**Hand-over note: toolroom visit, small-bore grinding**

The customer makes punch and die plates and sends hardened bores out for grinding. They want an air-driven jig grinding attachment for their milling machines and jig borers, delivered in a carrying case. The machine spindle carries it round the bore at 30 to 150 rpm while the quill strokes. We expect to sell 100 a year.

**Machine**
- ISO 40 spindle to DIN 2080, two 16 mm keys, M16 drawbar pulling 10 kN.
- At most 320 mm from gauge line to the front of the tool holder.
- Everything that turns with the machine spindle stays within a 190 mm circle. A fixed upright post, 12 mm thick, can stand 110 mm from the spindle axis.
- The hose must not wind up.

**Grinding**
- 25 m/s with a 6 mm wheel, and 50 W at the wheel.
- Never above 105,000 rpm, the wheels' rating, even with the regulator fully open.
- Up to 20 N sideways at the tool holder.
- Wheels have 3 and 4 mm shanks; the customer stocks ER11 collets.
- Runout at the collet seat 0.005 mm at most.
- Wheel offset adjustable from centre to at least 8 mm, readable to 0.01 mm on bore diameter.

**Air**
- 6 bar, filtered and oiled, NW 7.2 couplings, 750 l/min at most.

**Use and storage**
- Abrasive dust all round; a few hours' running a day.
- The customer replaces a worn spindle on site.
- Attachment 18 kg at most; 25 kg with case and accessories.
- Shut case within 500 x 260 x 250 mm over its fittings. It is carried by one handle, and nothing inside may shift.

**Cost**
- Works cost below EUR 3,500, case included.

**Our shop**
We have CNC turning and milling, round and surface grinding, sheet metal work, welding, a paint line and a joinery. Foundries, forges, moulders, heat treaters, platers and printing bureaus are within reach, as are the usual bearing, seal and fastener dealers.

# The design

**Ninety thousand turns from a hose**

25 m/s on a 6 mm wheel means 25 / (π x 0.006) = 1,326 rev/s, or 79,600 rpm. I aim for 90,000 rpm running free, which is 28 m/s, so that the wheel may slow under load. At 79,600 rpm, 50 W is only 6 N mm. Speed shapes this drive, not torque.

A vane motor is the usual air drive, but the vanes of even a 16 mm rotor would rub at 67 m/s. Gearing up from a slow one adds a mesh that can mark the bore, and it adds cost. I choose a reaction rotor: one 28 mm aluminium disc with four tangential nozzles of 2.5 x 1.2 mm milled into its face and closed by a steel slinger. At 94,000 rpm the rim runs at 138 m/s. Even as a free hoop it would see 2,700 x 138² = 51 MPa. Trebled at the slots' corners that is 153 MPa, and 6061-T6 yields at about 275.

Such a rotor speeds up until friction stops it, so it needs a governor. A sensor and valve would have to work on an orbiting head, and the cost aim rules them out. Instead a square nitrile ring sits on the shaft inside the rotor. It swells with speed and closes the nozzle inlets. I estimate that it lifts at 72,000 rpm, holds 90,000 and shuts at 94,000. This depends on the rubber's stiffness, so each spindle is run in against a tachometer and its ring chosen to suit.

The front bearings are a pair of 15 x 28 x 7. Their mean diameter times speed is 21.5 x 90,000 = 1.94 million, which calls for ceramic balls and oil mist. A 17 x 30 pair would reach 2.1 million. A 12 x 24 x 6 pair sits behind, 66 mm away centre to centre. With 20 N at the nut's face, 53 mm ahead of the front pair, the front carries 20 x 119 / 66 = 36 N and the rear 16 N. The larger pair stands close behind the nose to keep the first critical speed up. I estimate 110,000 rpm or more, still to be tested. A 0.8 mm jet bleeds oiled drive air between the pairs, and the spent air leaves forward through twelve holes in the sleeve, cooling it and blowing grit from the nose.

Shaft and sleeve are nitrided 31CrMoV9, ground on their seats. The shaft takes ER11 collets, but its nut is our own: M17 x 1 behind a ground 15 mm pilot, because a thread alone does not centre well enough at this speed.

**Air onto something that orbits**

The drawbar fills the back of the taper, so air must come in from the side through a ring that stands still. Round the 148 mm body, its seals would be twice the diameter of seals on the spindle's carrier and drag four times the torque, and the air would still have to cross the slide. Set in line behind the spindle, its 66 mm would stretch 283 mm from gauge line to nut to 349, over the limit. So the ring surrounds the spindle and rides with the slide, on two thin ball bearings. Two PTFE glide rings, backed by O-rings, run on the 74 mm land.

I estimate 2 N m of drag. A 10 mm rod screwed into the ring leans on the post and takes about 20 N at most. It reaches 133.5 mm from the ring's axis, so at least 123.5 from the machine's when fully offset. The post's far side is at 116.

The spindle is a cartridge: a 50 mm sleeve in the nitrided carrier, drawn home by a ring on M60 x 1.5. Undo that ring with the pin spanner and the cartridge pulls out forward.

**Setting a bore to a hundredth**

Two nested 4 mm eccentrics would give 8 mm of offset, but one degree moves the wheel 0.07 mm near centre and almost nothing near full offset. A cross slide has an even scale. I give it 10 mm. Its section is a cross, held by two keepers, so that all ways are open to a plain grinding wheel, which a dovetail's are not.

A brass gib bears on a 45° flank of the slide's keel. Pushed sideways by two screws, it wedges the slide against the far wall and onto both keepers, so one adjustment takes up play both ways. A third screw locks.

The feed screw is M8 x 0.5. Fifty marks on its dial give 0.01 mm, but that is 0.02 on diameter, too coarse. A four-part vernier brings it to 0.0025, or 0.005 on diameter. A spring keeps one thread flank loaded: at 8.1 N/mm it gives 170 N on centre and 90 N at full offset, against 20 N of grinding. A pin from the slide shows the coarse offset in a window and stops the travel at both ends.

Feeding while the head turns would need another rotary link. The cost aim decides against it: the operator stops the orbit to feed.

**Steel where it slides, and a separate shank**

Body, keepers and back plate are blackened 42CrMo4, turned or milled, then ground; the slide is nitrided. These four kinds of piece weigh about 9 kg. At 180 mm across instead of 148 they would gain some 4 kg and break both the mass limit and the swing circle.

In one piece with the back plate, the shank would start as 18 kg of bar. Bolted on by a flange, the two start at about 8 kg, and only the shank, in 16MnCr5, is case hardened. At the relief behind its taper, 10 kN acts on 251 mm²: 40 MPa, or some 120 at the groove's corners, while the core yields at 440 or more.

**A box that hangs by one end**

A moulded case would need a tool; at an assumed EUR 30,000 over three years that is EUR 100 a case before any plastic. Finger-jointed 18 mm beech with plywood panels needs none. The head lies nose up by 10.5° on padded rests, its nose above a tray for collets, nut and wheel. The shut lid presses two pads on it. The handle is on the nose end, so when carried the head hangs towards its shank, and the back plate bears on padded heels of two stop blocks. One block stands at the hinged wall, where the plate would catch only a 9 mm strip of its pad. A heel block glued to its side brings that pad 18 mm further in, and the plate covers up to 27 of its 28 mm.

The pin spanner hangs on a holder, behind a 3 mm lip. That alone would let it slip off when the case is carried, so a clip of 0.4 mm spring steel, screwed to the holder, hooks over the grip with a slot round one of its pins. A finger pulls the clip back to free the spanner.

**Putting it together**

The cap, the warmed front pair and the spacer go on the shaft, and this into the sleeve. Rear pair, slinger, governor ring, rotor and nut follow, the whole is trimmed for balance, and the nozzle housing closes it. The slide gets its nut, spring and screw, then goes into the body with the gib, under the keepers. Pointer, back plate, shank and the carrier with its air ring come next, then the cartridge with its clamp ring, and last the hose nipple and the torque rod. Bearings, seals, screws, collets, hinge, catches and handle are bought.

**Against the brief**

- Taper, keys, drawbar, ER11 collets, air coupling: met, with a 7:24 taper, 16.1 mm slots, M16 thread, 8° collet seat and NW 7.2 plug.
- Gauge line to nut face: met, 283 mm of 320.
- Swing: met, 168 mm of 190, over the slide's end at full offset.
- Still hose: met, provided the post is fitted.
- Wheel speed: 28 m/s free; to be tested under load.
- Speed ceiling: 94,000 rpm estimated; to be tested on every spindle with the regulator fully open, and with aged governor rings.
- Power: 60 W estimated at the least, with a cold spindle; to be tested.
- Air: 650 l/min at most, estimated; to be tested.
- Side load: bearing loads are 36 and 16 N; stiffness to be tested.
- Runout: to be tested; I grind for 0.003 mm.
- Offset and reading: met, 10 mm for 8 and 0.005 mm on diameter for 0.01.
- Spindle change on site: met, by one ring and the pin spanner supplied.
- Dust and daily running: not shown. Spent air guards the nose, but the slide's ends and window lie open and need wipers or covers; bearing life has to be worked out.
- Mass: met by estimate for the head, 15 kg; 22 kg in the case, to be weighed with the screen added.
- Case: 454 x 236 x 226 mm over handle, catches and hinge; to be checked once the screen has its place inside.
- Nothing shifting in the case: missed for the small parts. The spanner must rise 3 mm to leave its holder, and the clip allows it 0.5. The back plate reaches 75 mm from its centre and the heel pads begin at 48, so it catches up to 27 mm of each. The head's hold is still to be tested. When the case hangs, the tray's pockets and the dresser's socket lie level and open, and the dresser has 86 mm of room to leave its 60 mm hole. A cover for these and a strap for the wallet must be added.
- Cost: not costed; pieces, bought parts, hours and the screen must be priced against EUR 3,500 before release. The bladeless rotor, rubber governor, hand feed, bolted shank and wooden case serve it.

The wheel is unguarded, so the machine's screen and goggles must protect the operator. But not every milling machine has a screen: a clear one that stops the pieces of a burst wheel must come with the head, and it will take money and room in the case. This need is missed. How the screen stands on the machine, how high it must reach, how thick it must be and where it lies in the case have to be worked out, and it must be tried against a bursting wheel. The model below doesn't have it, and that holds up the release.

Some weak spots stay open. A standard ER11 nut does not fit. The oiler needs thin ISO VG 10 oil, as thicker oil costs speed; whether the customer can feed it must be asked. Seals and governor ring want changing yearly. For the ring the year is a guess: nitrile hardens with age, and a ring 25% stiffer would shut only at 94,000 x √1.25 = 105,000 rpm, so aged rings must be tested before release. An unmatched ring could let the wheel overspeed, so the customer doesn't change it: the cartridge comes back to us for a new one and is run in again, which costs the customer a pause or a spare cartridge, and they have yet to agree to that. The return date, not in the model yet, is to be etched on the sleeve's flat, a year after the run-in or sooner if the aged rings call for it. The instructions must forbid running the cartridge after that date.

design.py (build123d, millimetres) builds the pieces and their assembly, and ends with product, the parts list, where each made piece names the folder of its shop programs. Its other words: bodies: what moves as one, the first standing still; joins: how the copies of a body hold; joints: a tree, each at 0 in the pose drawn; after: joints that move first; holds_by: the pair that keeps a setting, or hand, or load; loose: taken away before the rest moves; stops: copies that meet at the end of a range; couples: gears, screws, belts and cables; springs: their two ends; order: each copy with the way it comes from, and how far; show: about six seconds of the product at work; comes_out: pulls right out; yearly: how many are made in a year; spec: the ratings, loads, sizes and flows of such a product; turn: leaves its place by turning; tolerances: datums, sizes and fits that matter, by piece. Part 1 of 3:

FILE: design.py
"""Pneumatic jig grinding head with an ISO 40 shank, lying in its wooden case."""
from collections import namedtuple
from math import cos, radians, sin, sqrt, tan

from build123d import *


# A hole: drilled d x depth, then tapped and counterbored or countersunk if it says so.
Drill = namedtuple("Drill", "d depth tap tap_depth cbore cbore_depth csink point", defaults=(0, 0, 0, 0, 0, True))

# ---- Head. Its pieces share one origin: Z runs from the nose to the shank, X along the slide.
# Turned outlines are (diameter, z) corners.
LENGTH, TRAVEL, FEED_PITCH = 370, 10, 0.5

# Spindle shaft: a plain pilot stands ahead of its M17 x 1 nut thread, so it takes ER11 collets with a nut of its own
TIP_D, NOSE_THREAD, NOSE_PITCH, NECK_D, DISC_D = 15, 17, 1, 18.5, 26
NOSE_THREAD_Z, NECK_Z, DISC_Z, DISC_END = (9.5, 17.4), 20, 33, 34.5
FLATS, FLATS_Z = 16, (22, 28)
ER_MOUTH, ER_ANGLE, ER_THROAT, ER_DEPTH = 11, 8, 7.5, 28  # ER11 collet seat, ISO 15488
ER_CONE = (ER_MOUTH - ER_THROAT) / 2 / tan(radians(ER_ANGLE))
# Two pairs of bearings, each back to back. The larger pair, close behind the nose, keeps the first critical speed over 110,000 rpm
Bearing = namedtuple("Bearing", "bore d w")
FRONT, REAR, FRONT_PAIR, REAR_PAIR = Bearing(15, 28, 7), Bearing(12, 24, 6), 40, 107  # 71902 and 71901
FRONT_SHOULDER, REAR_SHOULDER, OUTER_SHOULDER = NECK_D, 15.5, 25
# The journals are ground to suit each set, and stay tight at full speed; the warmed front pair passes freely over all that lies behind its seat
SPINDLE_FIT, FLOAT_PLAY, PILOT_PLAY, JOURNAL_BAND, SEAT_BAND = 0.005, 0.004, 0.006, 0.005, 0.006
FRONT_JOURNAL, REAR_JOURNAL, SPACER_LAND, NUT_PILOT = FRONT.bore + SPINDLE_FIT, REAR.bore + SPINDLE_FIT, FRONT.bore, TIP_D - PILOT_PLAY
SPACER_Z, STEP_DOWN, SLINGER_Z = FRONT_PAIR + 2 * FRONT.w, REAR_PAIR - 5, REAR_PAIR + 2 * REAR.w
ROTOR_SEAT, ROTOR_FIT, ROTOR_Z, ROTOR_END = 11, 0.02, 123.5, 132.5
TAIL_THREAD, TAIL_PITCH, TAIL_END, STUB_D, SHAFT_END = 10, 1, 140.5, 6, 148
SEAT_Z, TAIL_Z, ROTOR_JOURNAL, STUB = ROTOR_Z - 0.5, ROTOR_END + 2, ROTOR_SEAT + ROTOR_FIT, STUB_D - 0.1
SHAFT_NOSE = [(TIP_D - 0.6, 0), (NUT_PILOT, 0.3), (NUT_PILOT, NOSE_THREAD_Z[0]), (NOSE_THREAD - 1.4, NOSE_THREAD_Z[0]),
              (NOSE_THREAD, NOSE_THREAD_Z[0] + 0.7), (NOSE_THREAD, NOSE_THREAD_Z[1]), (NOSE_THREAD, NECK_Z),
              (NECK_D, NECK_Z), (NECK_D, DISC_Z), (DISC_D, DISC_Z), (DISC_D, DISC_END)]
# Grooves are (root diameter, from z, to z).
NOSE_GROOVE, TAIL_RELIEF = (TIP_D + 0.2, NOSE_THREAD_Z[1], NECK_Z), (TAIL_THREAD - 1.4, TAIL_Z, TAIL_Z + 1.6)
JOURNAL_RELIEF, WAIST = (FRONT.bore - 0.4, FRONT_PAIR, FRONT_PAIR + 1.1), (FRONT.bore - 0.3, SPACER_Z + 5, STEP_DOWN - 7)
SHAFT_TAIL = [(STUB, SHAFT_END), (STUB, TAIL_END), (TAIL_THREAD - 1.4, TAIL_END), (TAIL_THREAD, TAIL_END - 0.7), (TAIL_THREAD, TAIL_Z),
              (ROTOR_SEAT - 0.4, TAIL_Z), (ROTOR_JOURNAL, TAIL_Z - 0.4), (ROTOR_JOURNAL, SEAT_Z), (REAR_JOURNAL, SEAT_Z - 1),
              (REAR_JOURNAL, STEP_DOWN), (FRONT.bore - 0.6, STEP_DOWN), (SPACER_LAND, STEP_DOWN - 0.8), (SPACER_LAND, WAIST[2]), (FRONT_JOURNAL, WAIST[1]),
              (FRONT_JOURNAL, FRONT_PAIR), (FRONT_SHOULDER, FRONT_PAIR), (FRONT_SHOULDER, DISC_END), (DISC_D, DISC_END)]
SHAFT_BORE = [(ER_MOUTH + 0.8, 0), (ER_MOUTH - tan(radians(ER_ANGLE)), 0.5), (ER_THROAT, ER_CONE)]
# Spacer, slinger and nut are ground to centre within 0.003 on the shaft, and balanced
CLOSE, SPACER_D = 0.003, 20
SPACER = [(REAR_SHOULDER, REAR_PAIR), (REAR_SHOULDER, REAR_PAIR - 1), (SPACER_D, REAR_PAIR - 3), (SPACER_D, SPACER_Z + 2), (FRONT_SHOULDER, SPACER_Z + 1), (FRONT_SHOULDER, SPACER_Z)]
SPACER_BORE = [(FRONT_JOURNAL + CLOSE, SPACER_Z), (FRONT_JOURNAL + CLOSE, STEP_DOWN + 1), (REAR.bore + 0.5, STEP_DOWN + 1), (REAR.bore + 0.5, REAR_PAIR)]
ROTOR_NUT_D, ROTOR_NUT_FLATS, ROTOR_NUT_END, ROTOR_NUT_FLAT_L = 18, 14, TAIL_END - 0.5, 4
ROTOR_NUT_BORE = [(ROTOR_JOURNAL + CLOSE, ROTOR_END), (ROTOR_JOURNAL + CLOSE, TAIL_Z + 0.5), (TAIL_THREAD, TAIL_Z + 0.5), (TAIL_THREAD, ROTOR_NUT_END)]

# Governed reaction turbine. Air comes up the shaft's tail into the rotor, passes round the governor ring and leaves by four nozzles, which the slinger covers.
# The ring lifts off the shaft at 72,000 rpm and swells toward the nozzles' inlets: it holds 90,000 rpm off load at 6 bar, oiled with ISO VG 10, and shuts them at 94,000
ROTOR_D, RACE_D, RACE_END, PLENUM_D, PLENUM_END = 28, 17.8, ROTOR_Z + 2.4, 14, ROTOR_Z + 5.5
GOVERNOR_T = 2.3  # the ring of 9 x 2.5, as it is stretched on the shaft
ROTOR_BORE = [(RACE_D, ROTOR_Z), (RACE_D, RACE_END), (PLENUM_D, RACE_END), (PLENUM_D, PLENUM_END), (ROTOR_SEAT, PLENUM_END), (ROTOR_SEAT, ROTOR_END)]
NOZZLES, NOZZLE_W, NOZZLE_H, NOZZLE_R, NOZZLE_L = 4, 2.5, 1.2, 11.7, 6
MOUTH_W, MOUTH_H, MOUTH_R, MOUTH_L = 6, 3, NOZZLE_R + 1, 6  # each mouth runs out through the rim, clear of its jet
BYPASS, BYPASS_R = Drill(3, PLENUM_END - ROTOR_Z, point=False), 7.8
TAIL_BORE, TAIL_PORT, TAIL_PORT_Z = Drill(4, SHAFT_END - RACE_END), Drill(3, ROTOR_SEAT / 2 - 1), (RACE_END + PLENUM_END) / 2
SLINGER = [(REAR_SHOULDER, SLINGER_Z), (REAR_SHOULDER, SLINGER_Z + 0.5), (REAR.d - 0.4, SLINGER_Z + 0.5), (REAR.d - 0.4, ROTOR_Z - 2), (ROTOR_D, ROTOR_Z - 2), (ROTOR_D, ROTOR_Z)]

# Cartridge sleeve and its front cap
SEAT_D, SLEEVE_D, SLEEVE_Z, CONE_END, SLEEVE_END, LIP_D, LIP_Z, CARRIER_Z = 50, 49.97, 36.5, 40, 121, 56, 79, 82
SLEEVE_BORE, REGISTER_D, REGISTER_Z = 23, 47.5, SLEEVE_END - 3  # the register centres the nozzle housing
CAP_D, CAP_PITCH, CAP_Z, CAP_FLOOR = 30, 0.75, 32.5, DISC_END + 0.5
SLEEVE_FLAT, EXHAUSTS, EXHAUST_R = 24.5, 12, 20.5
EXHAUST = Drill(5, SLEEVE_END - SLEEVE_Z, 6, 11, 6.5, 3.2)  # the mouths are tapped M6
SLEEVE_FRONT = [(CAP_D + 2, SLEEVE_Z), (SLEEVE_D, CONE_END), (SLEEVE_D, LIP_Z), (LIP_D, LIP_Z), (LIP_D, CARRIER_Z)]
SLEEVE_REAR = [(REGISTER_D - 0.01, SLEEVE_END), (REGISTER_D - 0.01, REGISTER_Z), (SLEEVE_D - 1, REGISTER_Z), (SLEEVE_D, REGISTER_Z - 1.5), (SLEEVE_D, CARRIER_Z), (LIP_D, CARRIER_Z)]
CAP_RELIEF = (CAP_D + 0.4, FRONT_PAIR, FRONT_PAIR + 1.1)
SLEEVE_FRONT_BORE = [(CAP_D, SLEEVE_Z), (CAP_D, CAP_RELIEF[2]), (FRONT.d, CAP_RELIEF[2]), (FRONT.d, SPACER_Z), (SLEEVE_BORE, SPACER_Z)]
FLOAT_SEAT = REAR.d + FLOAT_PLAY  # the rear pair slides in it, also when warm
SLEEVE_REAR_BORE = [(REAR.d + 0.6, SLEEVE_END), (FLOAT_SEAT, SLEEVE_END - 0.8), (FLOAT_SEAT, REAR_PAIR - 1), (SLEEVE_BORE, REAR_PAIR - 1)]
CAP = [(CAP_D - 0.6, CAP_Z), (CAP_D, CAP_Z + 0.3), (CAP_D, FRONT_PAIR - 0.5), (CAP_D - 1, FRONT_PAIR)]
CAP_BORE = [(DISC_D + 0.8, CAP_Z), (DISC_D + 0.8, CAP_FLOOR), (FRONT_SHOULDER + 0.5, CAP_FLOOR),
            (FRONT_SHOULDER + 0.5, FRONT_PAIR - 1), (OUTER_SHOULDER, FRONT_PAIR - 1), (OUTER_SHOULDER, FRONT_PAIR)]
CAP_NOTCH, CAP_NOTCH_END = 3, CAP_Z + 2  # in the rim, for a hook spanner

# Nozzle housing, round the rotor. Its reamed bore is a gap seal on the shaft's stub, and slots lead the spent air to the sleeve's holes
AIR_Z, HOUSING_D, HOUSING_Z, HOUSING_END, HOUSING_SCREW_R, CHAMBER_D = 150.5, 49.9, REGISTER_Z + 0.5, 166, 19, ROTOR_D + 4
HOUSING = [(HOUSING_D, HOUSING_Z), (HOUSING_D, HOUSING_END - 1.5), (HOUSING_D - 1, HOUSING_END)]
HOUSING_BORE = [(REGISTER_D, HOUSING_Z), (REGISTER_D, SLEEVE_END), (CHAMBER_D, SLEEVE_END), (CHAMBER_D, ROTOR_END + 1),
                (ROTOR_NUT_D + 2, ROTOR_END + 1), (ROTOR_NUT_D + 2, TAIL_END + 1)]
HOUSING_SEALS, GALLERY_D, INLET_END = (AIR_Z - 6.25, AIR_Z + 6.25), 46, AIR_Z + 4
EXHAUST_SLOT, EXHAUST_SLOT_H, EXHAUST_RUN = 3, 6, (ROTOR_D / 2, EXHAUST_R + 1)
HOUSING_GROOVES = [(GALLERY_D, AIR_Z - 3.5, AIR_Z + 3.5), *[(46.7, z - 1.25, z + 1.25) for z in HOUSING_SEALS]]
INLET, HOUSING_HOLE, HOUSING_TAP = Drill(4, GALLERY_D / 2 - 1), Drill(3.4, HOUSING_END - SLEEVE_END, cbore=6, cbore_depth=11.5), Drill(2.5, 10.5, 3, 8)
# A jet bleeds 35 l/min of the oiled air into the sleeve between the pairs, from where it leaves through all four bearings
MIST_ANGLE, MIST_Z = 150, 92
HOUSING_SCREW_ANGLES = (0, 90, 180, 300)  # uneven, so that the housing goes on only with its duct on the sleeve's
MIST_JET, MIST_PORT = Drill(0.8, GALLERY_D / 2 - HOUSING_SCREW_R), Drill(2, (SEAT_D - SLEEVE_BORE) / 2 + 1)
HOUSING_DUCT, SLEEVE_DUCT = Drill(3, AIR_Z + 1 - SLEEVE_END), Drill(3, SLEEVE_END + 1.5 - MIST_Z)

# Carrier and clamp ring
CLAMP_THREAD, CLAMP_PITCH, COLLAR_D, COLLAR_Z, SLIDE_Z = 60, 1.5, 65, 96, 180.5
FRONT_SEAT, SEAL_LAND, REAR_SEAT, RING_BEARING_W, FRONT_BEARING_Z, REAR_BEARING_Z = 70.01, 74, 75.01, 10, 121, 165  # k5 for 61814 and 61815
STEP_Z, LAND_Z, CARRIER_FLOOR, CARRIER_D, SPIGOT_D, SPIGOT_H = 115, FRONT_BEARING_Z + RING_BEARING_W, 173, 80, 24, 3
CARRIER = [(CLAMP_THREAD - 2, CARRIER_Z), (CLAMP_THREAD, CARRIER_Z + 1), (CLAMP_THREAD, COLLAR_Z), (COLLAR_D - 1, COLLAR_Z), (COLLAR_D, COLLAR_Z + 0.5),
           (COLLAR_D, STEP_Z), (FRONT_SEAT - 1, STEP_Z), (FRONT_SEAT, STEP_Z + 1), (FRONT_SEAT, LAND_Z), (SEAL_LAND - 1.4, LAND_Z), (SEAL_LAND, LAND_Z + 2.5),
           (SEAL_LAND, REAR_BEARING_Z - 0.5), (REAR_SEAT, REAR_BEARING_Z + 0.5), (REAR_SEAT, REAR_BEARING_Z + RING_BEARING_W),
           (CARRIER_D, REAR_BEARING_Z + RING_BEARING_W), (CARRIER_D, SLIDE_Z)]
CARRIER_REAR = [(SPIGOT_D - 1, SLIDE_Z + SPIGOT_H), (SPIGOT_D - 0.03, SLIDE_Z + SPIGOT_H - 0.5), (SPIGOT_D - 0.03, SLIDE_Z), (CARRIER_D, SLIDE_Z)]
CARRIER_BORE = [(SEAT_D + 1.6, CARRIER_Z), (SEAT_D, CARRIER_Z + 2.5), (SEAT_D, CARRIER_FLOOR)]
CLAMP_RELIEF, CIRCLIP_GROOVE = (CLAMP_THREAD - 2.4, COLLAR_Z - 3, COLLAR_Z), (67, FRONT_BEARING_Z - 2.65, FRONT_BEARING_Z)  # DIN 471
AIRWAY, CARRIER_SCREW_R = Drill(5, 15), 18
# The airways end in ramped reliefs, so that the seals pass clear of their edges
BORE_RELIEF, LAND_RELIEF = ([(d, AIR_Z - 4.6), (d + cut, AIR_Z - 2.8), (d + cut, AIR_Z + 2.8), (d, AIR_Z + 4.6)] for d, cut in ((SEAT_D, 1.2), (SEAL_LAND, -1.2)))
CARRIER_HOLE, CARRIER_TAP = Drill(6.6, SLIDE_Z - CARRIER_FLOOR), Drill(5, 13, 6, 10)
CLAMP_D, CLAMP_Z, CLAMP_END, KNURL_Z = 70, 74, COLLAR_Z - 0.5, (77, 92)
CLAMP = [(CLAMP_D - 4, CLAMP_Z), (CLAMP_D, KNURL_Z[0]), (CLAMP_D, KNURL_Z[1]), (CLAMP_D - 3, CLAMP_END)]
CLAMP_BORE = [(CLAMP_THREAD, CLAMP_END), (CLAMP_THREAD, LIP_Z), (SEAT_D + 0.4, LIP_Z), (SEAT_D + 0.4, CLAMP_Z)]
CLAMP_UNDERCUT, CLAMP_HOLE, CLAMP_HOLE_Z = (CLAMP_THREAD + 0.4, LIP_Z, LIP_Z + 4), Drill(6, 3.5, point=False), 85

# Air ring and its cover
RING_D, RING_Z, RING_END, COVER_D, COVER_SEAT, FRONT_POCKET, REAR_POCKET = 112, 110, 176, 106, 114.5, 90, 95
RING = [(RING_D - 2, RING_Z), (RING_D, RING_Z + 1), (RING_D, RING_END - 2), (RING_D - 4, RING_END)]
RING_BORE, LEAK_ROOM, VENT = SEAL_LAND + 0.3, 2.5, Drill(2, 14)  # what passes a seal is vented ahead of the bearing
RING_FRONT_BORE = [(COVER_D + 0.6, RING_Z), (COVER_D + 0.6, COVER_SEAT), (FRONT_POCKET, COVER_SEAT), (FRONT_POCKET, LAND_Z),
                   (FRONT_POCKET - 5, LAND_Z), (FRONT_POCKET - 5, LAND_Z + LEAK_ROOM), (RING_BORE, LAND_Z + LEAK_ROOM), (RING_BORE, REAR_BEARING_Z - LEAK_ROOM)]
RING_REAR_BORE = [(REAR_POCKET + 1, RING_END), (REAR_POCKET, RING_END - 0.8), (REAR_POCKET, REAR_BEARING_Z - LEAK_ROOM), (RING_BORE, REAR_BEARING_Z - LEAK_ROOM)]
# Each rotary seal is a PTFE ring that runs on the carrier, backed by an O-ring that stands still
RING_SEALS, GLIDE_D, GLIDE_W, GLAND_D, GLAND_W = (AIR_Z - 8.5, AIR_Z + 8.5), SEAL_LAND + 2, 2, SEAL_LAND + 5, 2.2
RING_GROOVES = [(80, AIR_Z - 4.5, AIR_Z + 4.5), *[(GLAND_D, z - GLAND_W / 2, z + GLAND_W / 2) for z in RING_SEALS]]
PORT, PORT_PITCH, WASHER_T = Drill(11.8, 16.5, 13.16, 14, 23, 1.5), 1.337, 1.5  # G1/4, ISO 228
ROD_TAP, ROD_Z = Drill(6.8, 15, 8, 13, 12, 0.5), 138
COVER = [(COVER_D, RING_Z + 0.5), (COVER_D, COVER_SEAT), (FRONT_POCKET - 0.1, COVER_SEAT), (FRONT_POCKET - 0.1, FRONT_BEARING_Z)]
COVER_BORE = [(FRONT_POCKET - 5, FRONT_BEARING_Z), (FRONT_POCKET - 5, COVER_SEAT), (COLLAR_D + 0.6, COVER_SEAT), (COLLAR_D + 0.6, RING_Z + 0.5)]
COVER_SCREW_R, COVER_HOLE, COVER_TAP = 48.5, Drill(3.4, 4, csink=6.8), Drill(2.5, 9.5, 3, 7.5)
PLUG_R, PLUG_TAP = 38.5, Drill(4.2, 4, 5, 4)  # for the grease that keeps grit out of the cover's gap
STUD_D, STUD_PITCH, STUD_L, STUD_RELIEF = 8, 1.25, 11.5, (6.2, -2, 0)  # on torque rod and pointer
STUD = [(STUD_D - 1.6, -STUD_L), (STUD_D, 0.8 - STUD_L), (STUD_D, 0)]
ROD_D, ROD_L, ROD_HOLE = 10, 78, Drill(4, 10)  # at full offset it still reaches 39 beyond the slide's sweep
ROD = STUD + [(ROD_D, 0), (ROD_D, ROD_L - 1), (ROD_D - 2, ROD_L)]

# Body, keepers, slide and gib
BODY_D, KEEPER_Z, BODY_Z, LEDGE_Z, FLOOR_Z, BODY_END, PILOT_D, PILOT_H = 148, 181, 193, 203, 237, 242, 100, 3
NECK_Y, WING_Y, KEEL_Y, GIB_T, LEDGE_GAP, GAP = 27, 34, 23, 3.5, 0.2, 0.5
BODY = [(PILOT_D - 1, BODY_END + PILOT_H), (PILOT_D - 0.08, BODY_END + PILOT_H - 0.5), (PILOT_D - 0.08, BODY_END), (BODY_D, BODY_END), (BODY_D, BODY_Z)]
CHANNEL = (-KEEL_Y, KEEL_Y + GIB_T + GAP)
KEEPER_SCREW_R, KEEPER_ANGLES = 64, (45, 90, 135)
KEEPER_HOLE, KEEPER_TAP = Drill(6.6, BODY_Z - KEEPER_Z, cbore=11, cbore_depth=6.5), Drill(5, 14.5, 6, 12)
WINDOW_ANGLE, WINDOW_W, WINDOW_Z, WINDOW_FLOOR, WINDOW_CORNER = -66, 26, (197, 237), 70.5, 3.5
POINTER_D, POINTER_X, POINTER_Z, POINTER_L, POINTER_TAP = 10, 24.5, 229, 43, Drill(6.8, 12, STUD_D, 12)
POINTER = STUD + [(POINTER_D, 0), (POINTER_D, POINTER_L - 0.5), (POINTER_D - 1, POINTER_L)]
DRIVER_SLOT, SLOT_W = 1.5, POINTER_D + 0.4  # the pointer is bonded in its thread, with its index line along the ticks
TICK_DEPTH = 0.15
# The gib bears on a 45 degree flank of the keel: its screws wedge the slide against the channel's far wall and onto both keepers, and leave no play
SLIDE_END, FLANK = FLOOR_Z - GAP, 9
FLANK_Z = SLIDE_END - FLANK
SLIDE_HALF = [(NECK_Y, SLIDE_Z), (NECK_Y, BODY_Z), (WING_Y - GAP, BODY_Z), (WING_Y - GAP, LEDGE_Z - LEDGE_GAP), (KEEL_Y, LEDGE_Z - LEDGE_GAP)]
SLIDE_SECTION = SLIDE_HALF + [(KEEL_Y, FLANK_Z), (KEEL_Y - FLANK, SLIDE_END), (-KEEL_Y, SLIDE_END)] + [(-y, z) for y, z in SLIDE_HALF[::-1]]
GIB_L, GIB_Y, GIB_Z, GIB_NOSE = 110, KEEL_Y + GIB_T, FLANK_Z - 1, KEEL_Y - FLANK + GAP
GIB_SECTION = [(GIB_NOSE, FLOOR_Z), (GIB_NOSE, SLIDE_END - GAP), (KEEL_Y + 1, GIB_Z), (GIB_Y, GIB_Z), (GIB_Y, FLOOR_Z)]
GIB_SCREW_X, LOCK_X, GIB_SCREW_Z, GIB_DIMPLE = 40, 14, 232, Drill(6.1, 1.5, point=False)
GIB_TAP = Drill(5, BODY_D / 2 - CHANNEL[1], 6, BODY_D / 2 - CHANNEL[1], 11, 33)
# Two oilers in the back plate feed grooves in the keel, which lead to both flanks and to the feed nut
OILER_X, OILER_SEAT, OILWAY, OIL_GROOVE_W, OIL_GROOVE_H, OIL_GROOVE_X = 58, Drill(6, 11), Drill(3, BODY_END - FLOOR_Z), 3, 1, 45

# Feed along X, by a hexagon key. The screw is M8 x 0.5, with 50 ticks on its dial and a vernier of 4
FEED_Z, FEED_D, FEED_JOURNAL, DIAL_D, RECESS_D, DIAL_TICKS, VERNIER = 220, 8, 10, 18, 26, 50, 4
DIAL_X, RETAINER_X, THRUST_X, THRUST_D, FEED_THREAD_X = 69, 57, 54, 22, (-23, 14)  # inner sizes
POCKET_X, POCKET_W, POCKET_Z, POCKET_CORNER = (-26, 40), 24, 209.5, 4.5
GUIDE_X = 30  # from here the journal centres the spring on its seat
FEED_SCREW = [(FEED_D - 1, FEED_THREAD_X[0]), (FEED_D, FEED_THREAD_X[0] + 0.5), (FEED_D, GUIDE_X - 2), (FEED_JOURNAL - 0.04, GUIDE_X),
              (FEED_JOURNAL - 0.04, THRUST_X), (THRUST_D, THRUST_X), (THRUST_D, RETAINER_X - 0.05)]
DIAL = [(DIAL_D, DIAL_X), (DIAL_D, RETAINER_X - 0.05), (THRUST_D, RETAINER_X - 0.05)]
KEY_AF, KEY_DEPTH, KEY_PILOT = 5, 5, Drill(5.1, 7)
# The retainer screws in to set the feed screw's end play, and a set screw on its nose locks it
RETAINER_PITCH, RETAINER_NOSE, RETAINER_THREAD_X, RETAINER_BORE, RETAINER_SCREW_X = 1, 24, 63.5, DIAL_D + 0.2, 60.5
RETAINER = [(RETAINER_NOSE, RETAINER_X), (RETAINER_NOSE, RETAINER_THREAD_X), (RECESS_D, RETAINER_THREAD_X + 1), (RECESS_D, DIAL_X)]
RECESS = Drill(RECESS_D - RETAINER_PITCH, BODY_D / 2 - THRUST_X, RECESS_D, 12, point=False)
RETAINER_TAP = Drill(4.2, 28, 5, 28, 7, 14)
NUT_L, NUT_W, NUT_Z, NUT_SCREW_X, FEED_TAP = 24, 20, 211, 6.5, Drill(7.5, 24, FEED_D, 24)
NUT_TAP, NUT_HOLE = Drill(4.2, 10, 5, 8), Drill(5.5, BODY_END + PILOT_H - FLOOR_Z, cbore=9.5, cbore_depth=4.4)
SPRING_D, SPRING_WIRE, SPRING_COILS, SPRING_FREE, SPRING_L = 15, 2, 9, 49, POCKET_X[1] - NUT_L / 2  # 170 N on centre, 90 N at full offset

# Back plate
PLATE_D, PLATE_END, PLATE_SCREW_R = 152, 253, 66
BACK_PLATE = [(PLATE_D - 1, BODY_END), (PLATE_D, BODY_END + 0.5), (PLATE_D, PLATE_END - 1), (PLATE_D - 2, PLATE_END)]
CENTRE_D, CENTRE_H = 40, 4
BACK_PLATE_BORE = [(PILOT_D, BODY_END), (PILOT_D, BODY_END + PILOT_H + GAP), (CENTRE_D, BODY_END + PILOT_H + GAP), (CENTRE_D, PLATE_END)]
FLANGE_HOLE, PLATE_TAP = Drill(6.6, 11, cbore=11, cbore_depth=6.5), Drill(5, 12, 6, 9.5)

# Shank: ISO 40 to DIN 2080, taper 7:24, two drive slots, M16 drawbar thread
GAUGE_D, GAUGE_Z, TAPER_L, TAIL_D, DRIVE_D, DRIVE_SLOT, DRIVE_FLOOR = 44.45, LENGTH - 93.4, 65.4, 25.3, 63, 16.1, 22.5
TAPER_END, TAPER_D, DRIVE_Z, DRIVE_DEPTH, DRIVE_CORNER, DRIVE_ROOT = GAUGE_Z + TAPER_L, GAUGE_D - TAPER_L * 7 / 24, GAUGE_Z - 1.6, 10, 3.5, 0.5
FLANGE_D, FLANGE_END, FLANGE_SCREW_R, FLANGE_TAP = 92, PLATE_END + FLANGE_HOLE.depth, 38, Drill(5, 7.5, 6, 7.5)
SHANK = [(TAIL_D - 2, LENGTH), (TAIL_D, LENGTH - 1), (TAIL_D, TAPER_END + 3), (TAPER_D, TAPER_END), (GAUGE_D, GAUGE_Z), (GAUGE_D, DRIVE_Z),
         (DRIVE_D - 2, DRIVE_Z), (DRIVE_D, DRIVE_Z - 1), (DRIVE_D, FLANGE_END), (FLANGE_D - 2, FLANGE_END), (FLANGE_D, FLANGE_END - 1), (FLANGE_D, PLATE_END)]
SHANK_FRONT = [(CENTRE_D - 1, PLATE_END - CENTRE_H), (CENTRE_D - 0.03, PLATE_END - CENTRE_H + 0.5), (CENTRE_D - 0.03, PLATE_END), (FLANGE_D, PLATE_END)]
TAIL_GROOVE, DRAWBAR = (TAIL_D - 1.3, TAPER_END, TAPER_END + 3), Drill(14, 46, 16, 40, 17, 8)

# Collet nut, about its own face. It centres on the shaft's ground pilot, and its skirt rides over the nose ring
COLLET_NUT_D, COLLET_NUT_L, COLLET_NUT_FRONT, COLLET_NUT_FLATS, COLLET_NUT_FLAT_L, SKIRT_BORE, SKIRT_Z = 20.5, 27, 19, 17, 6, NECK_D + 0.1, 23
# Its lip is off centre, as in an ER nut: it pulls the collet out of the shaft, and lets it go when pushed back and sideways
COLLET_LIP, LIP_OFFSET, COLLET_LIP_Z, PILOT_END = 11.2, 0.5, (3.4, 4.3), 13
COLLET_NUT = [(COLLET_NUT_FRONT - 3, 0), (COLLET_NUT_FRONT, 1.5), (COLLET_NUT_FRONT, PILOT_END - 2), (COLLET_NUT_D, PILOT_END - 1), (COLLET_NUT_D, COLLET_NUT_L)]
COLLET_NUT_BORE = [(SKIRT_BORE + 0.6, COLLET_NUT_L), (SKIRT_BORE, COLLET_NUT_L - 0.8), (SKIRT_BORE, SKIRT_Z), (NOSE_THREAD, SKIRT_Z), (NOSE_THREAD, PILOT_END),
                   (TIP_D, PILOT_END), (TIP_D, COLLET_LIP_Z[1])]
COLLET_SEAT = [(10.4, 2), (8.1, 0)]  # the 30 degree cone of ER11
COLLET_NUT_RELIEF, COLLET_NUT_UNDERCUT = (NOSE_THREAD + 0.4, PILOT_END, PILOT_END + 2), (COLLET_LIP + 2 * LIP_OFFSET + 0.2, COLLET_SEAT[0][1], COLLET_LIP_Z[0])

# Pin spanner, about the centre of its jaw
JAW_R, SPANNER_W, SPANNER_T, JAW_ANGLES, GRIP_R, GRIP_ARC = CLAMP_D / 2, 10, 8, (100, 230), 85, 48
SPANNER_PIN, GRIP_PINS = Drill(4.98, SPANNER_W + 1), (282, 322)  # a press fit for dowels of 5 m6

# ---- Case. Walls lie with X along, Y up and Z outward from the inner face.
CASE_L, CASE_W, CASE_H, LID_H, WALL, CASE_FINGERS, LID_FINGERS, EDGE_R = 445, 224, 168, 58, 18, 19, 7, 3
PANEL_T, PANEL_Z, PANEL_TONGUE, GROOVE_DEPTH, GROOVE_RUN, WOOD_PLAY = 9, 6, 7.5, 8, 3, 0.1
INNER_X, INNER_Y, FLOOR = CASE_L / 2 - WALL, CASE_W / 2 - WALL, PANEL_Z + PANEL_T
HINGE_L, LEAF_W, LEAF_T, KNUCKLE_R, KNUCKLES, HINGE_SCREWS, HINGE_PITCH, HINGE_INSET = 408, 11.5, 0.8, 1.6, 12, 7, 62.5, 7.5
CATCH_X, CATCH_SCREW_X, CATCH_DROP, HASP_DROP, PLATE_T = 169, 13, 19, 11, 1.5
HANDLE_SPAN, HANDLE_DROP, PILOT, HINGE_PILOT, NAIL_PILOT = 80, 26, Drill(2.1, 14), Drill(1.8, 11), Drill(1.7, 19)
NAMEPLATE, NAMEPLATE_DROP, NAMEPLATE_INSET, NAMEPLATE_HOLE = (85, 59, 0.5), 40, 4.5, Drill(1.7, 0.5)
PAD_T, TRAY, NOSE_BLOCK, BACK_BLOCK = 4, (120, 2 * INNER_Y, 34), (69, 33, 22), (69, 70, 22)
TRAY_Y, TRAY_POCKETS = -66, [(-35, Drill(20.8, 20, point=False)), (-5, Drill(11.8, 15, point=False)), (15, Drill(11.8, 15, point=False)), (35, Drill(3.1, 28, point=False))]
STOP_BLOCK, STOP_PAD, CLIP_BLOCK = (96, 28, 114), (25, 28, 12), (47, 28, 22)
HEEL_H, HEEL_Y, HEEL_L = STOP_BLOCK[2] - STOP_PAD[0], 62, 30  # each stop block has a padded heel that bears the back plate when the case hangs by its handle
HEEL_W = INNER_Y - STOP_BLOCK[1] - HEEL_Y + STOP_PAD[1] / 2  # a block of this width brings the back heel in behind the plate
LID_BLOCK_L, LID_BLOCK = 77, [(0, 0), (54, 0), (54, 19), (30, 50), (0, 35)]
LID_PAD, NOSE_PAD, CRADLE_PAD = (70, 38, 5), (21, 60, PAD_T), (36, 30, PAD_T)  # the shut lid squeezes its pads by 1
NOSE_REST, CRADLE = (22, 62), (38, 28)
TILT, ROLL, NOSE_AT, VEE, SINK = 10.5, 32, (-185.5, 0, 150), 30, 0.1
HOLDER_X, HOLDER_FOOT, HOLDER_TOP, HOLDER_T, HOLDER_LIP = (-20, 8), 8, 38, 14, 5
# The spanner's clip reaches from the holder's face over the grip, down to the middle of a pin
HOOK_X, HOOK_END, HOOK_SCREW_X, HOOK_Z = GRIP_R - SPANNER_W / 2 - GAP, 114, 109, GAP + SPANNER_T / 2 - HOLDER_T
HOOK_W, HOOK_T, HOOK_BEND, HOOK_SLOT, HOOK_SLOT_H, HOOK_PILOT = 12, 0.4, 1, 5.6, 3, Drill(2.1, 12)
SOCKET_BLOCK, SOCKET = (24, 24, 70), Drill(10.2, 60, point=False)

HEAD = Plane(NOSE_AT, z_dir=(cos(radians(TILT)), 0, -sin(radians(TILT))), x_dir=Vector(0, -1, 0).rotate(Axis.X, -ROLL).rotate(Axis.Y, TILT)).location
LOW = (Align.CENTER, Align.CENTER, Align.MIN)


def polar(r, angle):
    return r * cos(radians(angle)), r * sin(radians(angle))


def on_face(points, z, up=1):
    """Places on a face at z that looks toward +Z (up = 1) or -Z."""
    return [Plane((x, y, z), z_dir=(0, 0, up)) for x, y in points]


def on_circle(r, count, z, up=1, start=0):
    return on_face([polar(r, start + 360 * k / count) for k in range(count)], z, up)


def on_rim(d, z, angles):
    return [Plane((*polar(d / 2, a), z), x_dir=(0, 0, 1), z_dir=(*polar(1, a), 0)) for a in angles]


def under_pad(d, z, angle):
    """The face of the block whose pad bears the head's round d at z, at an angle from straight below."""
    return Plane(HEAD * on_rim(d - 2 * SINK + 2 * PAD_T, z, [90 + ROLL + angle])[0].location * Rot(180, 0, 0))


# Places of holes and screws; each one's Z points out of the work.
EXHAUST_AT = on_circle(EXHAUST_R, EXHAUSTS, SLEEVE_Z, -1, 180 / EXHAUSTS)
TAIL_BORE_AT, TAIL_PORT_AT = on_face([(0, 0)], SHAFT_END), on_rim(ROTOR_JOURNAL, TAIL_PORT_Z, range(0, 360, 360 // NOZZLES))
BYPASS_AT = on_circle(BYPASS_R, NOZZLES, ROTOR_Z, -1, 180 / NOZZLES)
HOUSING_TAP_AT, HOUSING_HOLE_AT = (on_face([polar(HOUSING_SCREW_R, a) for a in HOUSING_SCREW_ANGLES], z) for z in (SLEEVE_END, HOUSING_END))
INLET_AT, MIST_JET_AT, MIST_PORT_AT = on_rim(GALLERY_D, AIR_Z, (45, 225)), on_rim(GALLERY_D, AIR_Z, [MIST_ANGLE]), on_rim(SEAT_D, MIST_Z, [MIST_ANGLE])
HOUSING_DUCT_AT, SLEEVE_DUCT_AT = (on_circle(HOUSING_SCREW_R, 1, SLEEVE_END, up, MIST_ANGLE) for up in (-1, 1))
AIRWAY_AT = on_rim(SEAL_LAND, AIR_Z, range(0, 360, 90))
CARRIER_HOLE_AT, CARRIER_TAP_AT = (on_circle(CARRIER_SCREW_R, 4, SLIDE_Z, up, 45) for up in (1, -1))
CLAMP_HOLE_AT = on_rim(CLAMP_D, CLAMP_HOLE_Z, range(0, 360, 90))
PORT_AT, ROD_AT = on_rim(RING_D, AIR_Z, [0]), on_rim(RING_D, ROD_Z, [90])
VENT_AT = [on_rim(RING_D, z, [45])[0] for z in (LAND_Z + LEAK_ROOM / 2, REAR_BEARING_Z - LEAK_ROOM / 2)]
COVER_HOLE_AT, COVER_TAP_AT = (on_circle(COVER_SCREW_R, 4, z, -1, 45) for z in (RING_Z + 0.5, COVER_SEAT))
PLUG_AT = on_circle(PLUG_R, 1, RING_Z + 0.5, -1, 120)
KEEPER_HOLE_AT = on_face([polar(KEEPER_SCREW_R, a) for a in KEEPER_ANGLES], KEEPER_Z, -1)
KEEPER_TAP_AT = on_face([polar(KEEPER_SCREW_R, s * a) for s in (1, -1) for a in KEEPER_ANGLES], BODY_Z, -1)
PLATE_HOLE_AT, PLATE_TAP_AT = (on_circle(PLATE_SCREW_R, 6, z, start=30) for z in (PLATE_END, BODY_END))
FLANGE_HOLE_AT, FLANGE_TAP_AT = (on_circle(FLANGE_SCREW_R, 6, z, start=30) for z in (FLANGE_END, PLATE_END))
NUT_HOLE_AT, NUT_TAP_AT = (on_face([(-NUT_SCREW_X, 0), (NUT_SCREW_X, 0)], z) for z in (BODY_END + PILOT_H, FLOOR_Z))
GIB_TAP_AT = [Plane((x, BODY_D / 2, GIB_SCREW_Z), z_dir=(0, 1, 0)) for x in (-GIB_SCREW_X, GIB_SCREW_X, LOCK_X)]
GIB_DIMPLE_AT = [p.offset(GIB_Y - BODY_D / 2) for p in GIB_TAP_AT[:2]]
OILER_AT, OILWAY_AT = (on_circle(OILER_X, 2, z) for z in (PLATE_END, BODY_END))
POINTER_AT = [Plane((POINTER_X, -KEEL_Y, POINTER_Z), x_dir=(0, 0, 1), z_dir=(0, -1, 0))]
RETAINER_TAP_AT = on_face([(RETAINER_SCREW_X, 0)], SLIDE_Z, -1)
FEED_AXIS = Plane((0, 0, FEED_Z), x_dir=(0, 0, 1), z_dir=(1, 0, 0))
FEED_TAP_AT, RECESS_AT = [FEED_AXIS.offset(NUT_L / 2)], [FEED_AXIS.offset(BODY_D / 2)]
ROD_HOLE_AT = on_rim(ROD_D, ROD_L - 8, [0])
WINDOW = on_rim(2 * WINDOW_FLOOR, 0, [WINDOW_ANGLE])[0]
GRIP_CENTRE = polar(JAW_R + SPANNER_W / 2 + GRIP_R, JAW_ANGLES[0])
SPANNER_PIN_AT = on_rim(2 * (JAW_R + SPANNER_W), SPANNER_T / 2, [JAW_ANGLES[1] - 9])
SPANNER_PIN_AT += [Plane(p.origin + Vector(GRIP_CENTRE), z_dir=p.z_dir) for p in on_rim(2 * GRIP_R + SPANNER_W, SPANNER_T / 2, GRIP_PINS)]
HOOK_AT = Plane((*GRIP_CENTRE, HOLDER_T), x_dir=(*polar(1, GRIP_PINS[0]), 0), z_dir=(0, 0, 1))
HOOK_SCREW_AT = [Plane(HOOK_AT.from_local_coords((HOOK_SCREW_X, 0)), z_dir=(0, 0, 1))]


def spoke(r0, r1, angle):
    return polar(r0, angle), polar(r1, angle)


def window_tick(k):
    """The tick that the pointer's line meets at k mm of offset."""
    u = (POINTER_X + k - WINDOW_FLOOR * cos(radians(WINDOW_ANGLE))) / sin(radians(WINDOW_ANGLE))
    return (POINTER_Z - (20 if k % 5 == 0 else 13), u), (POINTER_Z - 7, u)


# Engraved lines, from end to end
DIAL_LINES = [spoke(DIAL_D / 2 - (3 if k % 5 == 0 else 1.8), DIAL_D / 2, 360 * k / DIAL_TICKS) for k in range(DIAL_TICKS)]
VERNIER_LINES = [spoke(RETAINER_BORE / 2, RETAINER_BORE / 2 + (3 if k == 0 else 2), 360 / DIAL_TICKS * k * (2 - 1 / VERNIER)) for k in range(VERNIER + 1)]
WINDOW_LINES = [window_tick(k) for k in range(TRAVEL + 1)]
INDEX_LINES = [spoke(DRIVER_SLOT / 2, POINTER_D / 2, a) for a in (0, 180)]

# Places in the case
TRAY_TOP = FLOOR + TRAY[2]
NOSE_FACE, NOSE_FOOT = under_pad(CLAMP_D, 81, 0), TRAY_TOP + NOSE_BLOCK[2]
FRONT_FACE, BACK_FACE = (under_pad(BODY_D, (BODY_Z + BODY_END) / 2, a) for a in (-VEE, VEE))
HEEL_X = NOSE_AT[0] + (PLATE_END + STOP_PAD[2] - SINK + (FLOOR + HEEL_H - NOSE_AT[2]) * sin(radians(TILT))) / cos(radians(TILT))
STOPS = {"Stop block": (INNER_X - STOP_BLOCK[0], INNER_Y - STOP_BLOCK[1] / 2), "Front stop block": (88, -HEEL_Y)}
HINGE_X = [HINGE_PITCH * (k - HINGE_SCREWS // 2) for k in range(HINGE_SCREWS)]
CATCH_HOLES, HASP_HOLES = ([(-CATCH_SCREW_X, -drop), (CATCH_SCREW_X, -drop)] for drop in (CATCH_DROP, HASP_DROP))
HANDLE_HOLES = [(s * HANDLE_SPAN / 2, -HANDLE_DROP - drop) for s in (1, -1) for drop in (0, 30)]
CATCH_PILOTS, HASP_PILOTS = ([(s * CATCH_X + x, y) for s in (1, -1) for x, y in holes] for holes in (CATCH_HOLES, HASP_HOLES))
NAMEPLATE_PINS = [(a * (NAMEPLATE[0] / 2 - NAMEPLATE_INSET), b * (NAMEPLATE[1] / 2 - NAMEPLATE_INSET)) for a in (1, -1) for b in (1, -1)]
TRAY_AT = [on_face([(x, TRAY_Y)], TRAY[2]) for x, _ in TRAY_POCKETS]


def turned(corners, mode=Mode.ADD, at=Plane.XY):
    """Revolves what lies between an outline and the axis."""
    corners = [c for k, c in enumerate(corners) if c not in corners[:k]]
    ends = [(0, corners[-1][1]), (0, corners[0][1])]
    with BuildSketch(Plane(at.origin, x_dir=at.x_dir, z_dir=-at.y_dir)) as section:
        Polygon(*[(d / 2, z) for d, z in corners + [e for e in ends if e not in corners]], align=None)
    revolve(section.sketch, Axis(at.origin, at.z_dir), mode=mode)


def bored(corners, at=Plane.XY):
    turned(corners, Mode.SUBTRACT, at)


def rod(d, z0, z1):
    return [(d, z0), (d, z1)]


def grooved(*grooves):
    """Cuts grooves into an outside diameter."""
    for root, z0, z1 in grooves:
        with BuildSketch(Plane.XZ) as section:
            Polygon((root / 2, z0), (root / 2 + 5, z0), (root / 2 + 5, z1), (root / 2, z1), align=None)
        revolve(section.sketch, Axis.Z, mode=Mode.SUBTRACT)


def relieved(corners):
    """Cuts the ring that has these corners."""
    with BuildSketch(Plane.XZ) as section:
        Polygon(*[(d / 2, z) for d, z in corners], align=None)
    revolve(section.sketch, Axis.Z, mode=Mode.SUBTRACT)


def drilled(hole, places):
    outline = [(hole.csink, 0), (hole.d, (hole.d - hole.csink) / 2)] if hole.csink else []
    outline += rod(hole.cbore, 0, -hole.cbore_depth) if hole.cbore else []
    for d, depth in ((hole.tap, hole.tap_depth), (hole.d, hole.depth)):
        start = outline[-1][1] if outline else 0
        outline += rod(d, start, -depth) if d and -depth < start else []
    for place in places:
        bored(outline + [(0, -hole.depth - 0.3 * hole.d)] * hole.point, place)


def engraved(lines, face):
    for a, b in lines:
        a, b = face.from_local_coords(a), face.from_local_coords(b)
        with BuildSketch(Plane(a, x_dir=face.z_dir, z_dir=b - a)) as vee:
            Polygon((-TICK_DEPTH, 0), (0.1, -TICK_DEPTH - 0.1), (0.1, TICK_DEPTH + 0.1), align=None)
        extrude(vee.sketch, (b - a).length, b - a, mode=Mode.SUBTRACT)


def slab(x, y, z, mode=Mode.SUBTRACT):
    """A block between pairs of coordinates."""
    with Locations((min(x), min(y), min(z))):
        Box(*(abs(b - a) for a, b in (x, y, z)), align=Align.MIN, mode=mode)


ACROSS = (-BODY_D, BODY_D)


def make_shaft():
    with BuildPart() as part:
        turned(SHAFT_NOSE + SHAFT_TAIL[::-1])
        grooved(NOSE_GROOVE, TAIL_RELIEF, JOURNAL_RELIEF, WAIST)
        bored(SHAFT_BORE)
        drilled(Drill(ER_THROAT, ER_DEPTH), on_face([(0, 0)], 0, -1))
        drilled(TAIL_BORE, TAIL_BORE_AT)
        drilled(TAIL_PORT, TAIL_PORT_AT)
        for side in (1, -1):
            slab((side * FLATS / 2, side * NECK_D), ACROSS, FLATS_Z)
    return part.part


def make_ring(outside, bore, z0, z1):
    with BuildPart() as part:
        turned(rod(outside, z0, z1))
        bored(rod(bore, z0, z1))
    return part.part


def make_spacer():
    with BuildPart() as part:
        turned(SPACER)
        bored(SPACER_BORE)
    return part.part


def make_slinger():
    with BuildPart() as part:
        turned(SLINGER)
        bored(rod(REAR_JOURNAL + CLOSE, SLINGER_Z, ROTOR_Z))
    return part.part


def make_rotor():
    with BuildPart() as part:
        turned(rod(ROTOR_D, ROTOR_Z, ROTOR_END))
        bored(ROTOR_BORE)
        drilled(BYPASS, BYPASS_AT)
        with BuildSketch(Plane.XY.offset(ROTOR_Z)):
            with PolarLocations(NOZZLE_R / 2, NOZZLES):
                SlotCenterToCenter(NOZZLE_R, NOZZLE_W)
            with PolarLocations(NOZZLE_R, NOZZLES), Locations((0, NOZZLE_L / 2)):
                SlotCenterToCenter(NOZZLE_L, NOZZLE_W, rotation=90)
        extrude(amount=NOZZLE_H, mode=Mode.SUBTRACT)
        with BuildSketch(Plane.XY.offset(ROTOR_Z)), PolarLocations(MOUTH_R, NOZZLES), Locations((0, NOZZLE_L + MOUTH_L / 2)):
            SlotCenterToCenter(MOUTH_L, MOUTH_W, rotation=90)
        extrude(amount=MOUTH_H, mode=Mode.SUBTRACT)
    return part.part


def make_rotor_nut():
    with BuildPart() as part:
        turned(rod(ROTOR_NUT_D, ROTOR_END, ROTOR_NUT_END))
        bored(ROTOR_NUT_BORE)
        for side in (1, -1):
            slab((side * ROTOR_NUT_FLATS / 2, side * ROTOR_NUT_D), ACROSS, (ROTOR_NUT_END - ROTOR_NUT_FLAT_L, ROTOR_NUT_END))
    return part.part


def make_sleeve():
    with BuildPart() as part:
        turned(SLEEVE_FRONT + SLEEVE_REAR[::-1])
        bored(SLEEVE_FRONT_BORE + SLEEVE_REAR_BORE[::-1])
        bored(rod(*CAP_RELIEF))
        slab((SLEEVE_FLAT, SEAT_D), ACROSS, (SLEEVE_Z, LIP_Z - 1))
        for hole, places in ((EXHAUST, EXHAUST_AT), (HOUSING_TAP, HOUSING_TAP_AT), (SLEEVE_DUCT, SLEEVE_DUCT_AT), (MIST_PORT, MIST_PORT_AT)):
            drilled(hole, places)
    return part.part


def make_bearing_cap():
    with BuildPart() as part:
        turned(CAP)
        bored(CAP_BORE)
        slab((-CAP_D, 0), (-CAP_NOTCH / 2, CAP_NOTCH / 2), (CAP_Z, CAP_NOTCH_END))
    return part.part


def make_nozzle_housing():
    with BuildPart() as part:
        turned(HOUSING)
        bored(HOUSING_BORE)
        grooved(*HOUSING_GROOVES)
        drilled(Drill(STUB_D, INLET_END - TAIL_END), on_face([(0, 0)], TAIL_END, -1))
        with BuildSketch(Plane.XY.offset(SLEEVE_END)), PolarLocations(sum(EXHAUST_RUN) / 2, EXHAUSTS, 180 / EXHAUSTS):
            SlotCenterToCenter(EXHAUST_RUN[1] - EXHAUST_RUN[0], EXHAUST_SLOT)
        extrude(amount=EXHAUST_SLOT_H, mode=Mode.SUBTRACT)
        for hole, places in ((INLET, INLET_AT), (HOUSING_HOLE, HOUSING_HOLE_AT), (HOUSING_DUCT, HOUSING_DUCT_AT), (MIST_JET, MIST_JET_AT)):
            drilled(hole, places)
    return part.part


def make_carrier():
    with BuildPart() as part:
        turned(CARRIER + CARRIER_REAR[::-1])
        bored(CARRIER_BORE)
        grooved(CLAMP_RELIEF, CIRCLIP_GROOVE)
        relieved(BORE_RELIEF)
        relieved(LAND_RELIEF)
        drilled(AIRWAY, AIRWAY_AT)
        drilled(CARRIER_HOLE, CARRIER_HOLE_AT)
    return part.part


def make_clamp_ring():
    """Its full diameter is diamond knurled."""
    with BuildPart() as part:
        turned(CLAMP)
        bored(CLAMP_BORE)
        bored(rod(*CLAMP_UNDERCUT))
        drilled(CLAMP_HOLE, CLAMP_HOLE_AT)
    return part.part


def make_air_ring():
    with BuildPart() as part:
        turned(RING)
        bored(RING_FRONT_BORE + RING_REAR_BORE[::-1])
        for groove in RING_GROOVES:
            bored(rod(*groove))
        for hole, places in ((PORT, PORT_AT), (ROD_TAP, ROD_AT), (COVER_TAP, COVER_TAP_AT), (VENT, VENT_AT)):
            drilled(hole, places)
    return part.part


def make_ring_cover():
    with BuildPart() as part:
        turned(COVER)
        bored(COVER_BORE)
        drilled(COVER_HOLE, COVER_HOLE_AT)
        drilled(PLUG_TAP, PLUG_AT)
    return part.part


def make_torque_rod():
    with BuildPart() as part:
        turned(ROD)
        grooved(STUD_RELIEF)
        drilled(ROD_HOLE, ROD_HOLE_AT)
    return part.part


def make_body():
    with BuildPart() as part:
        turned(BODY)
        slab(ACROSS, (-WING_Y, WING_Y), (BODY_Z, LEDGE_Z))
        slab(ACROSS, CHANNEL, (BODY_Z, FLOOR_Z))
        with BuildSketch(WINDOW), Locations((sum(WINDOW_Z) / 2, 0)):
            RectangleRounded(WINDOW_Z[1] - WINDOW_Z[0], WINDOW_W, WINDOW_CORNER)
        extrude(amount=WALL, mode=Mode.SUBTRACT)
        engraved(WINDOW_LINES, WINDOW)
        with BuildSketch(Plane.XZ), Locations((POINTER_X + TRAVEL / 2, POINTER_Z)):
            SlotOverall(TRAVEL + POINTER_D, SLOT_W)
        extrude(amount=BODY_D / 2, mode=Mode.SUBTRACT)
        for hole, places in ((KEEPER_TAP, KEEPER_TAP_AT), (PLATE_TAP, PLATE_TAP_AT), (NUT_HOLE, NUT_HOLE_AT), (GIB_TAP, GIB_TAP_AT), (OILWAY, OILWAY_AT)):
            drilled(hole, places)
    return part.part


def make_keeper():
    with BuildPart() as part:
        turned(rod(BODY_D, KEEPER_Z, BODY_Z))
        slab(ACROSS, (-BODY_D, NECK_Y + GAP), (KEEPER_Z, BODY_Z))
        drilled(KEEPER_HOLE, KEEPER_HOLE_AT)
    return part.part

def make_slide():
    with BuildPart() as part:
        with BuildSketch(Plane.YZ):
            Polygon(*SLIDE_SECTION, align=None)
        extrude(amount=BODY_D, both=True)
        turned(rod(BODY_D, SLIDE_Z, SLIDE_END), Mode.INTERSECT)
        bored(rod(SPIGOT_D, SLIDE_Z, SLIDE_Z + SPIGOT_H + GAP))
        with BuildSketch(Plane.XY.offset(POCKET_Z)), Locations((sum(POCKET_X) / 2, 0)):
            RectangleRounded(POCKET_X[1] - POCKET_X[0], POCKET_W, POCKET_CORNER)
        extrude(amount=SLIDE_END - POCKET_Z, mode=Mode.SUBTRACT)
        with BuildSketch(Plane.XY.offset(SLIDE_END)):
            with Locations((-TRAVEL / 2, 0)):
                SlotCenterToCenter(2 * OILER_X + TRAVEL, OIL_GROOVE_W)
            with GridLocations(2 * OIL_GROOVE_X, 0, 2, 1):
                Rectangle(OIL_GROOVE_W, 2 * KEEL_Y)
        extrude(amount=-OIL_GROOVE_H, mode=Mode.SUBTRACT)
        bored(rod(FEED_JOURNAL, THRUST_X, 0), FEED_AXIS)
        for hole, places in ((RECESS, RECESS_AT), (CARRIER_TAP, CARRIER_TAP_AT), (POINTER_TAP, POINTER_AT), (RETAINER_TAP, RETAINER_TAP_AT)):
            drilled(hole, places)
    return part.part


def make_gib():
    with BuildPart() as part:
        with BuildSketch(Plane.YZ):
            Polygon(*GIB_SECTION, align=None)
        extrude(amount=GIB_L / 2, both=True)
        drilled(GIB_DIMPLE, GIB_DIMPLE_AT)
    return part.part


def make_feed_screw():
    with BuildPart() as part:
        turned(FEED_SCREW + DIAL[::-1])
        drilled(KEY_PILOT, on_face([(0, 0)], DIAL_X))
        with BuildSketch(Plane.XY.offset(DIAL_X)):
            RegularPolygon(KEY_AF / 2, 6, major_radius=False)
        extrude(amount=-KEY_DEPTH, mode=Mode.SUBTRACT)
        engraved(DIAL_LINES, Plane.XY.offset(DIAL_X))
    return part.part


def make_retainer():
    with BuildPart() as part:
        turned(RETAINER)
        bored(rod(RETAINER_BORE, RETAINER_X, DIAL_X))
        slab((-DRIVER_SLOT / 2, DRIVER_SLOT / 2), ACROSS, (DIAL_X - DRIVER_SLOT, DIAL_X))
        engraved(VERNIER_LINES, Plane.XY.offset(DIAL_X))
    return part.part
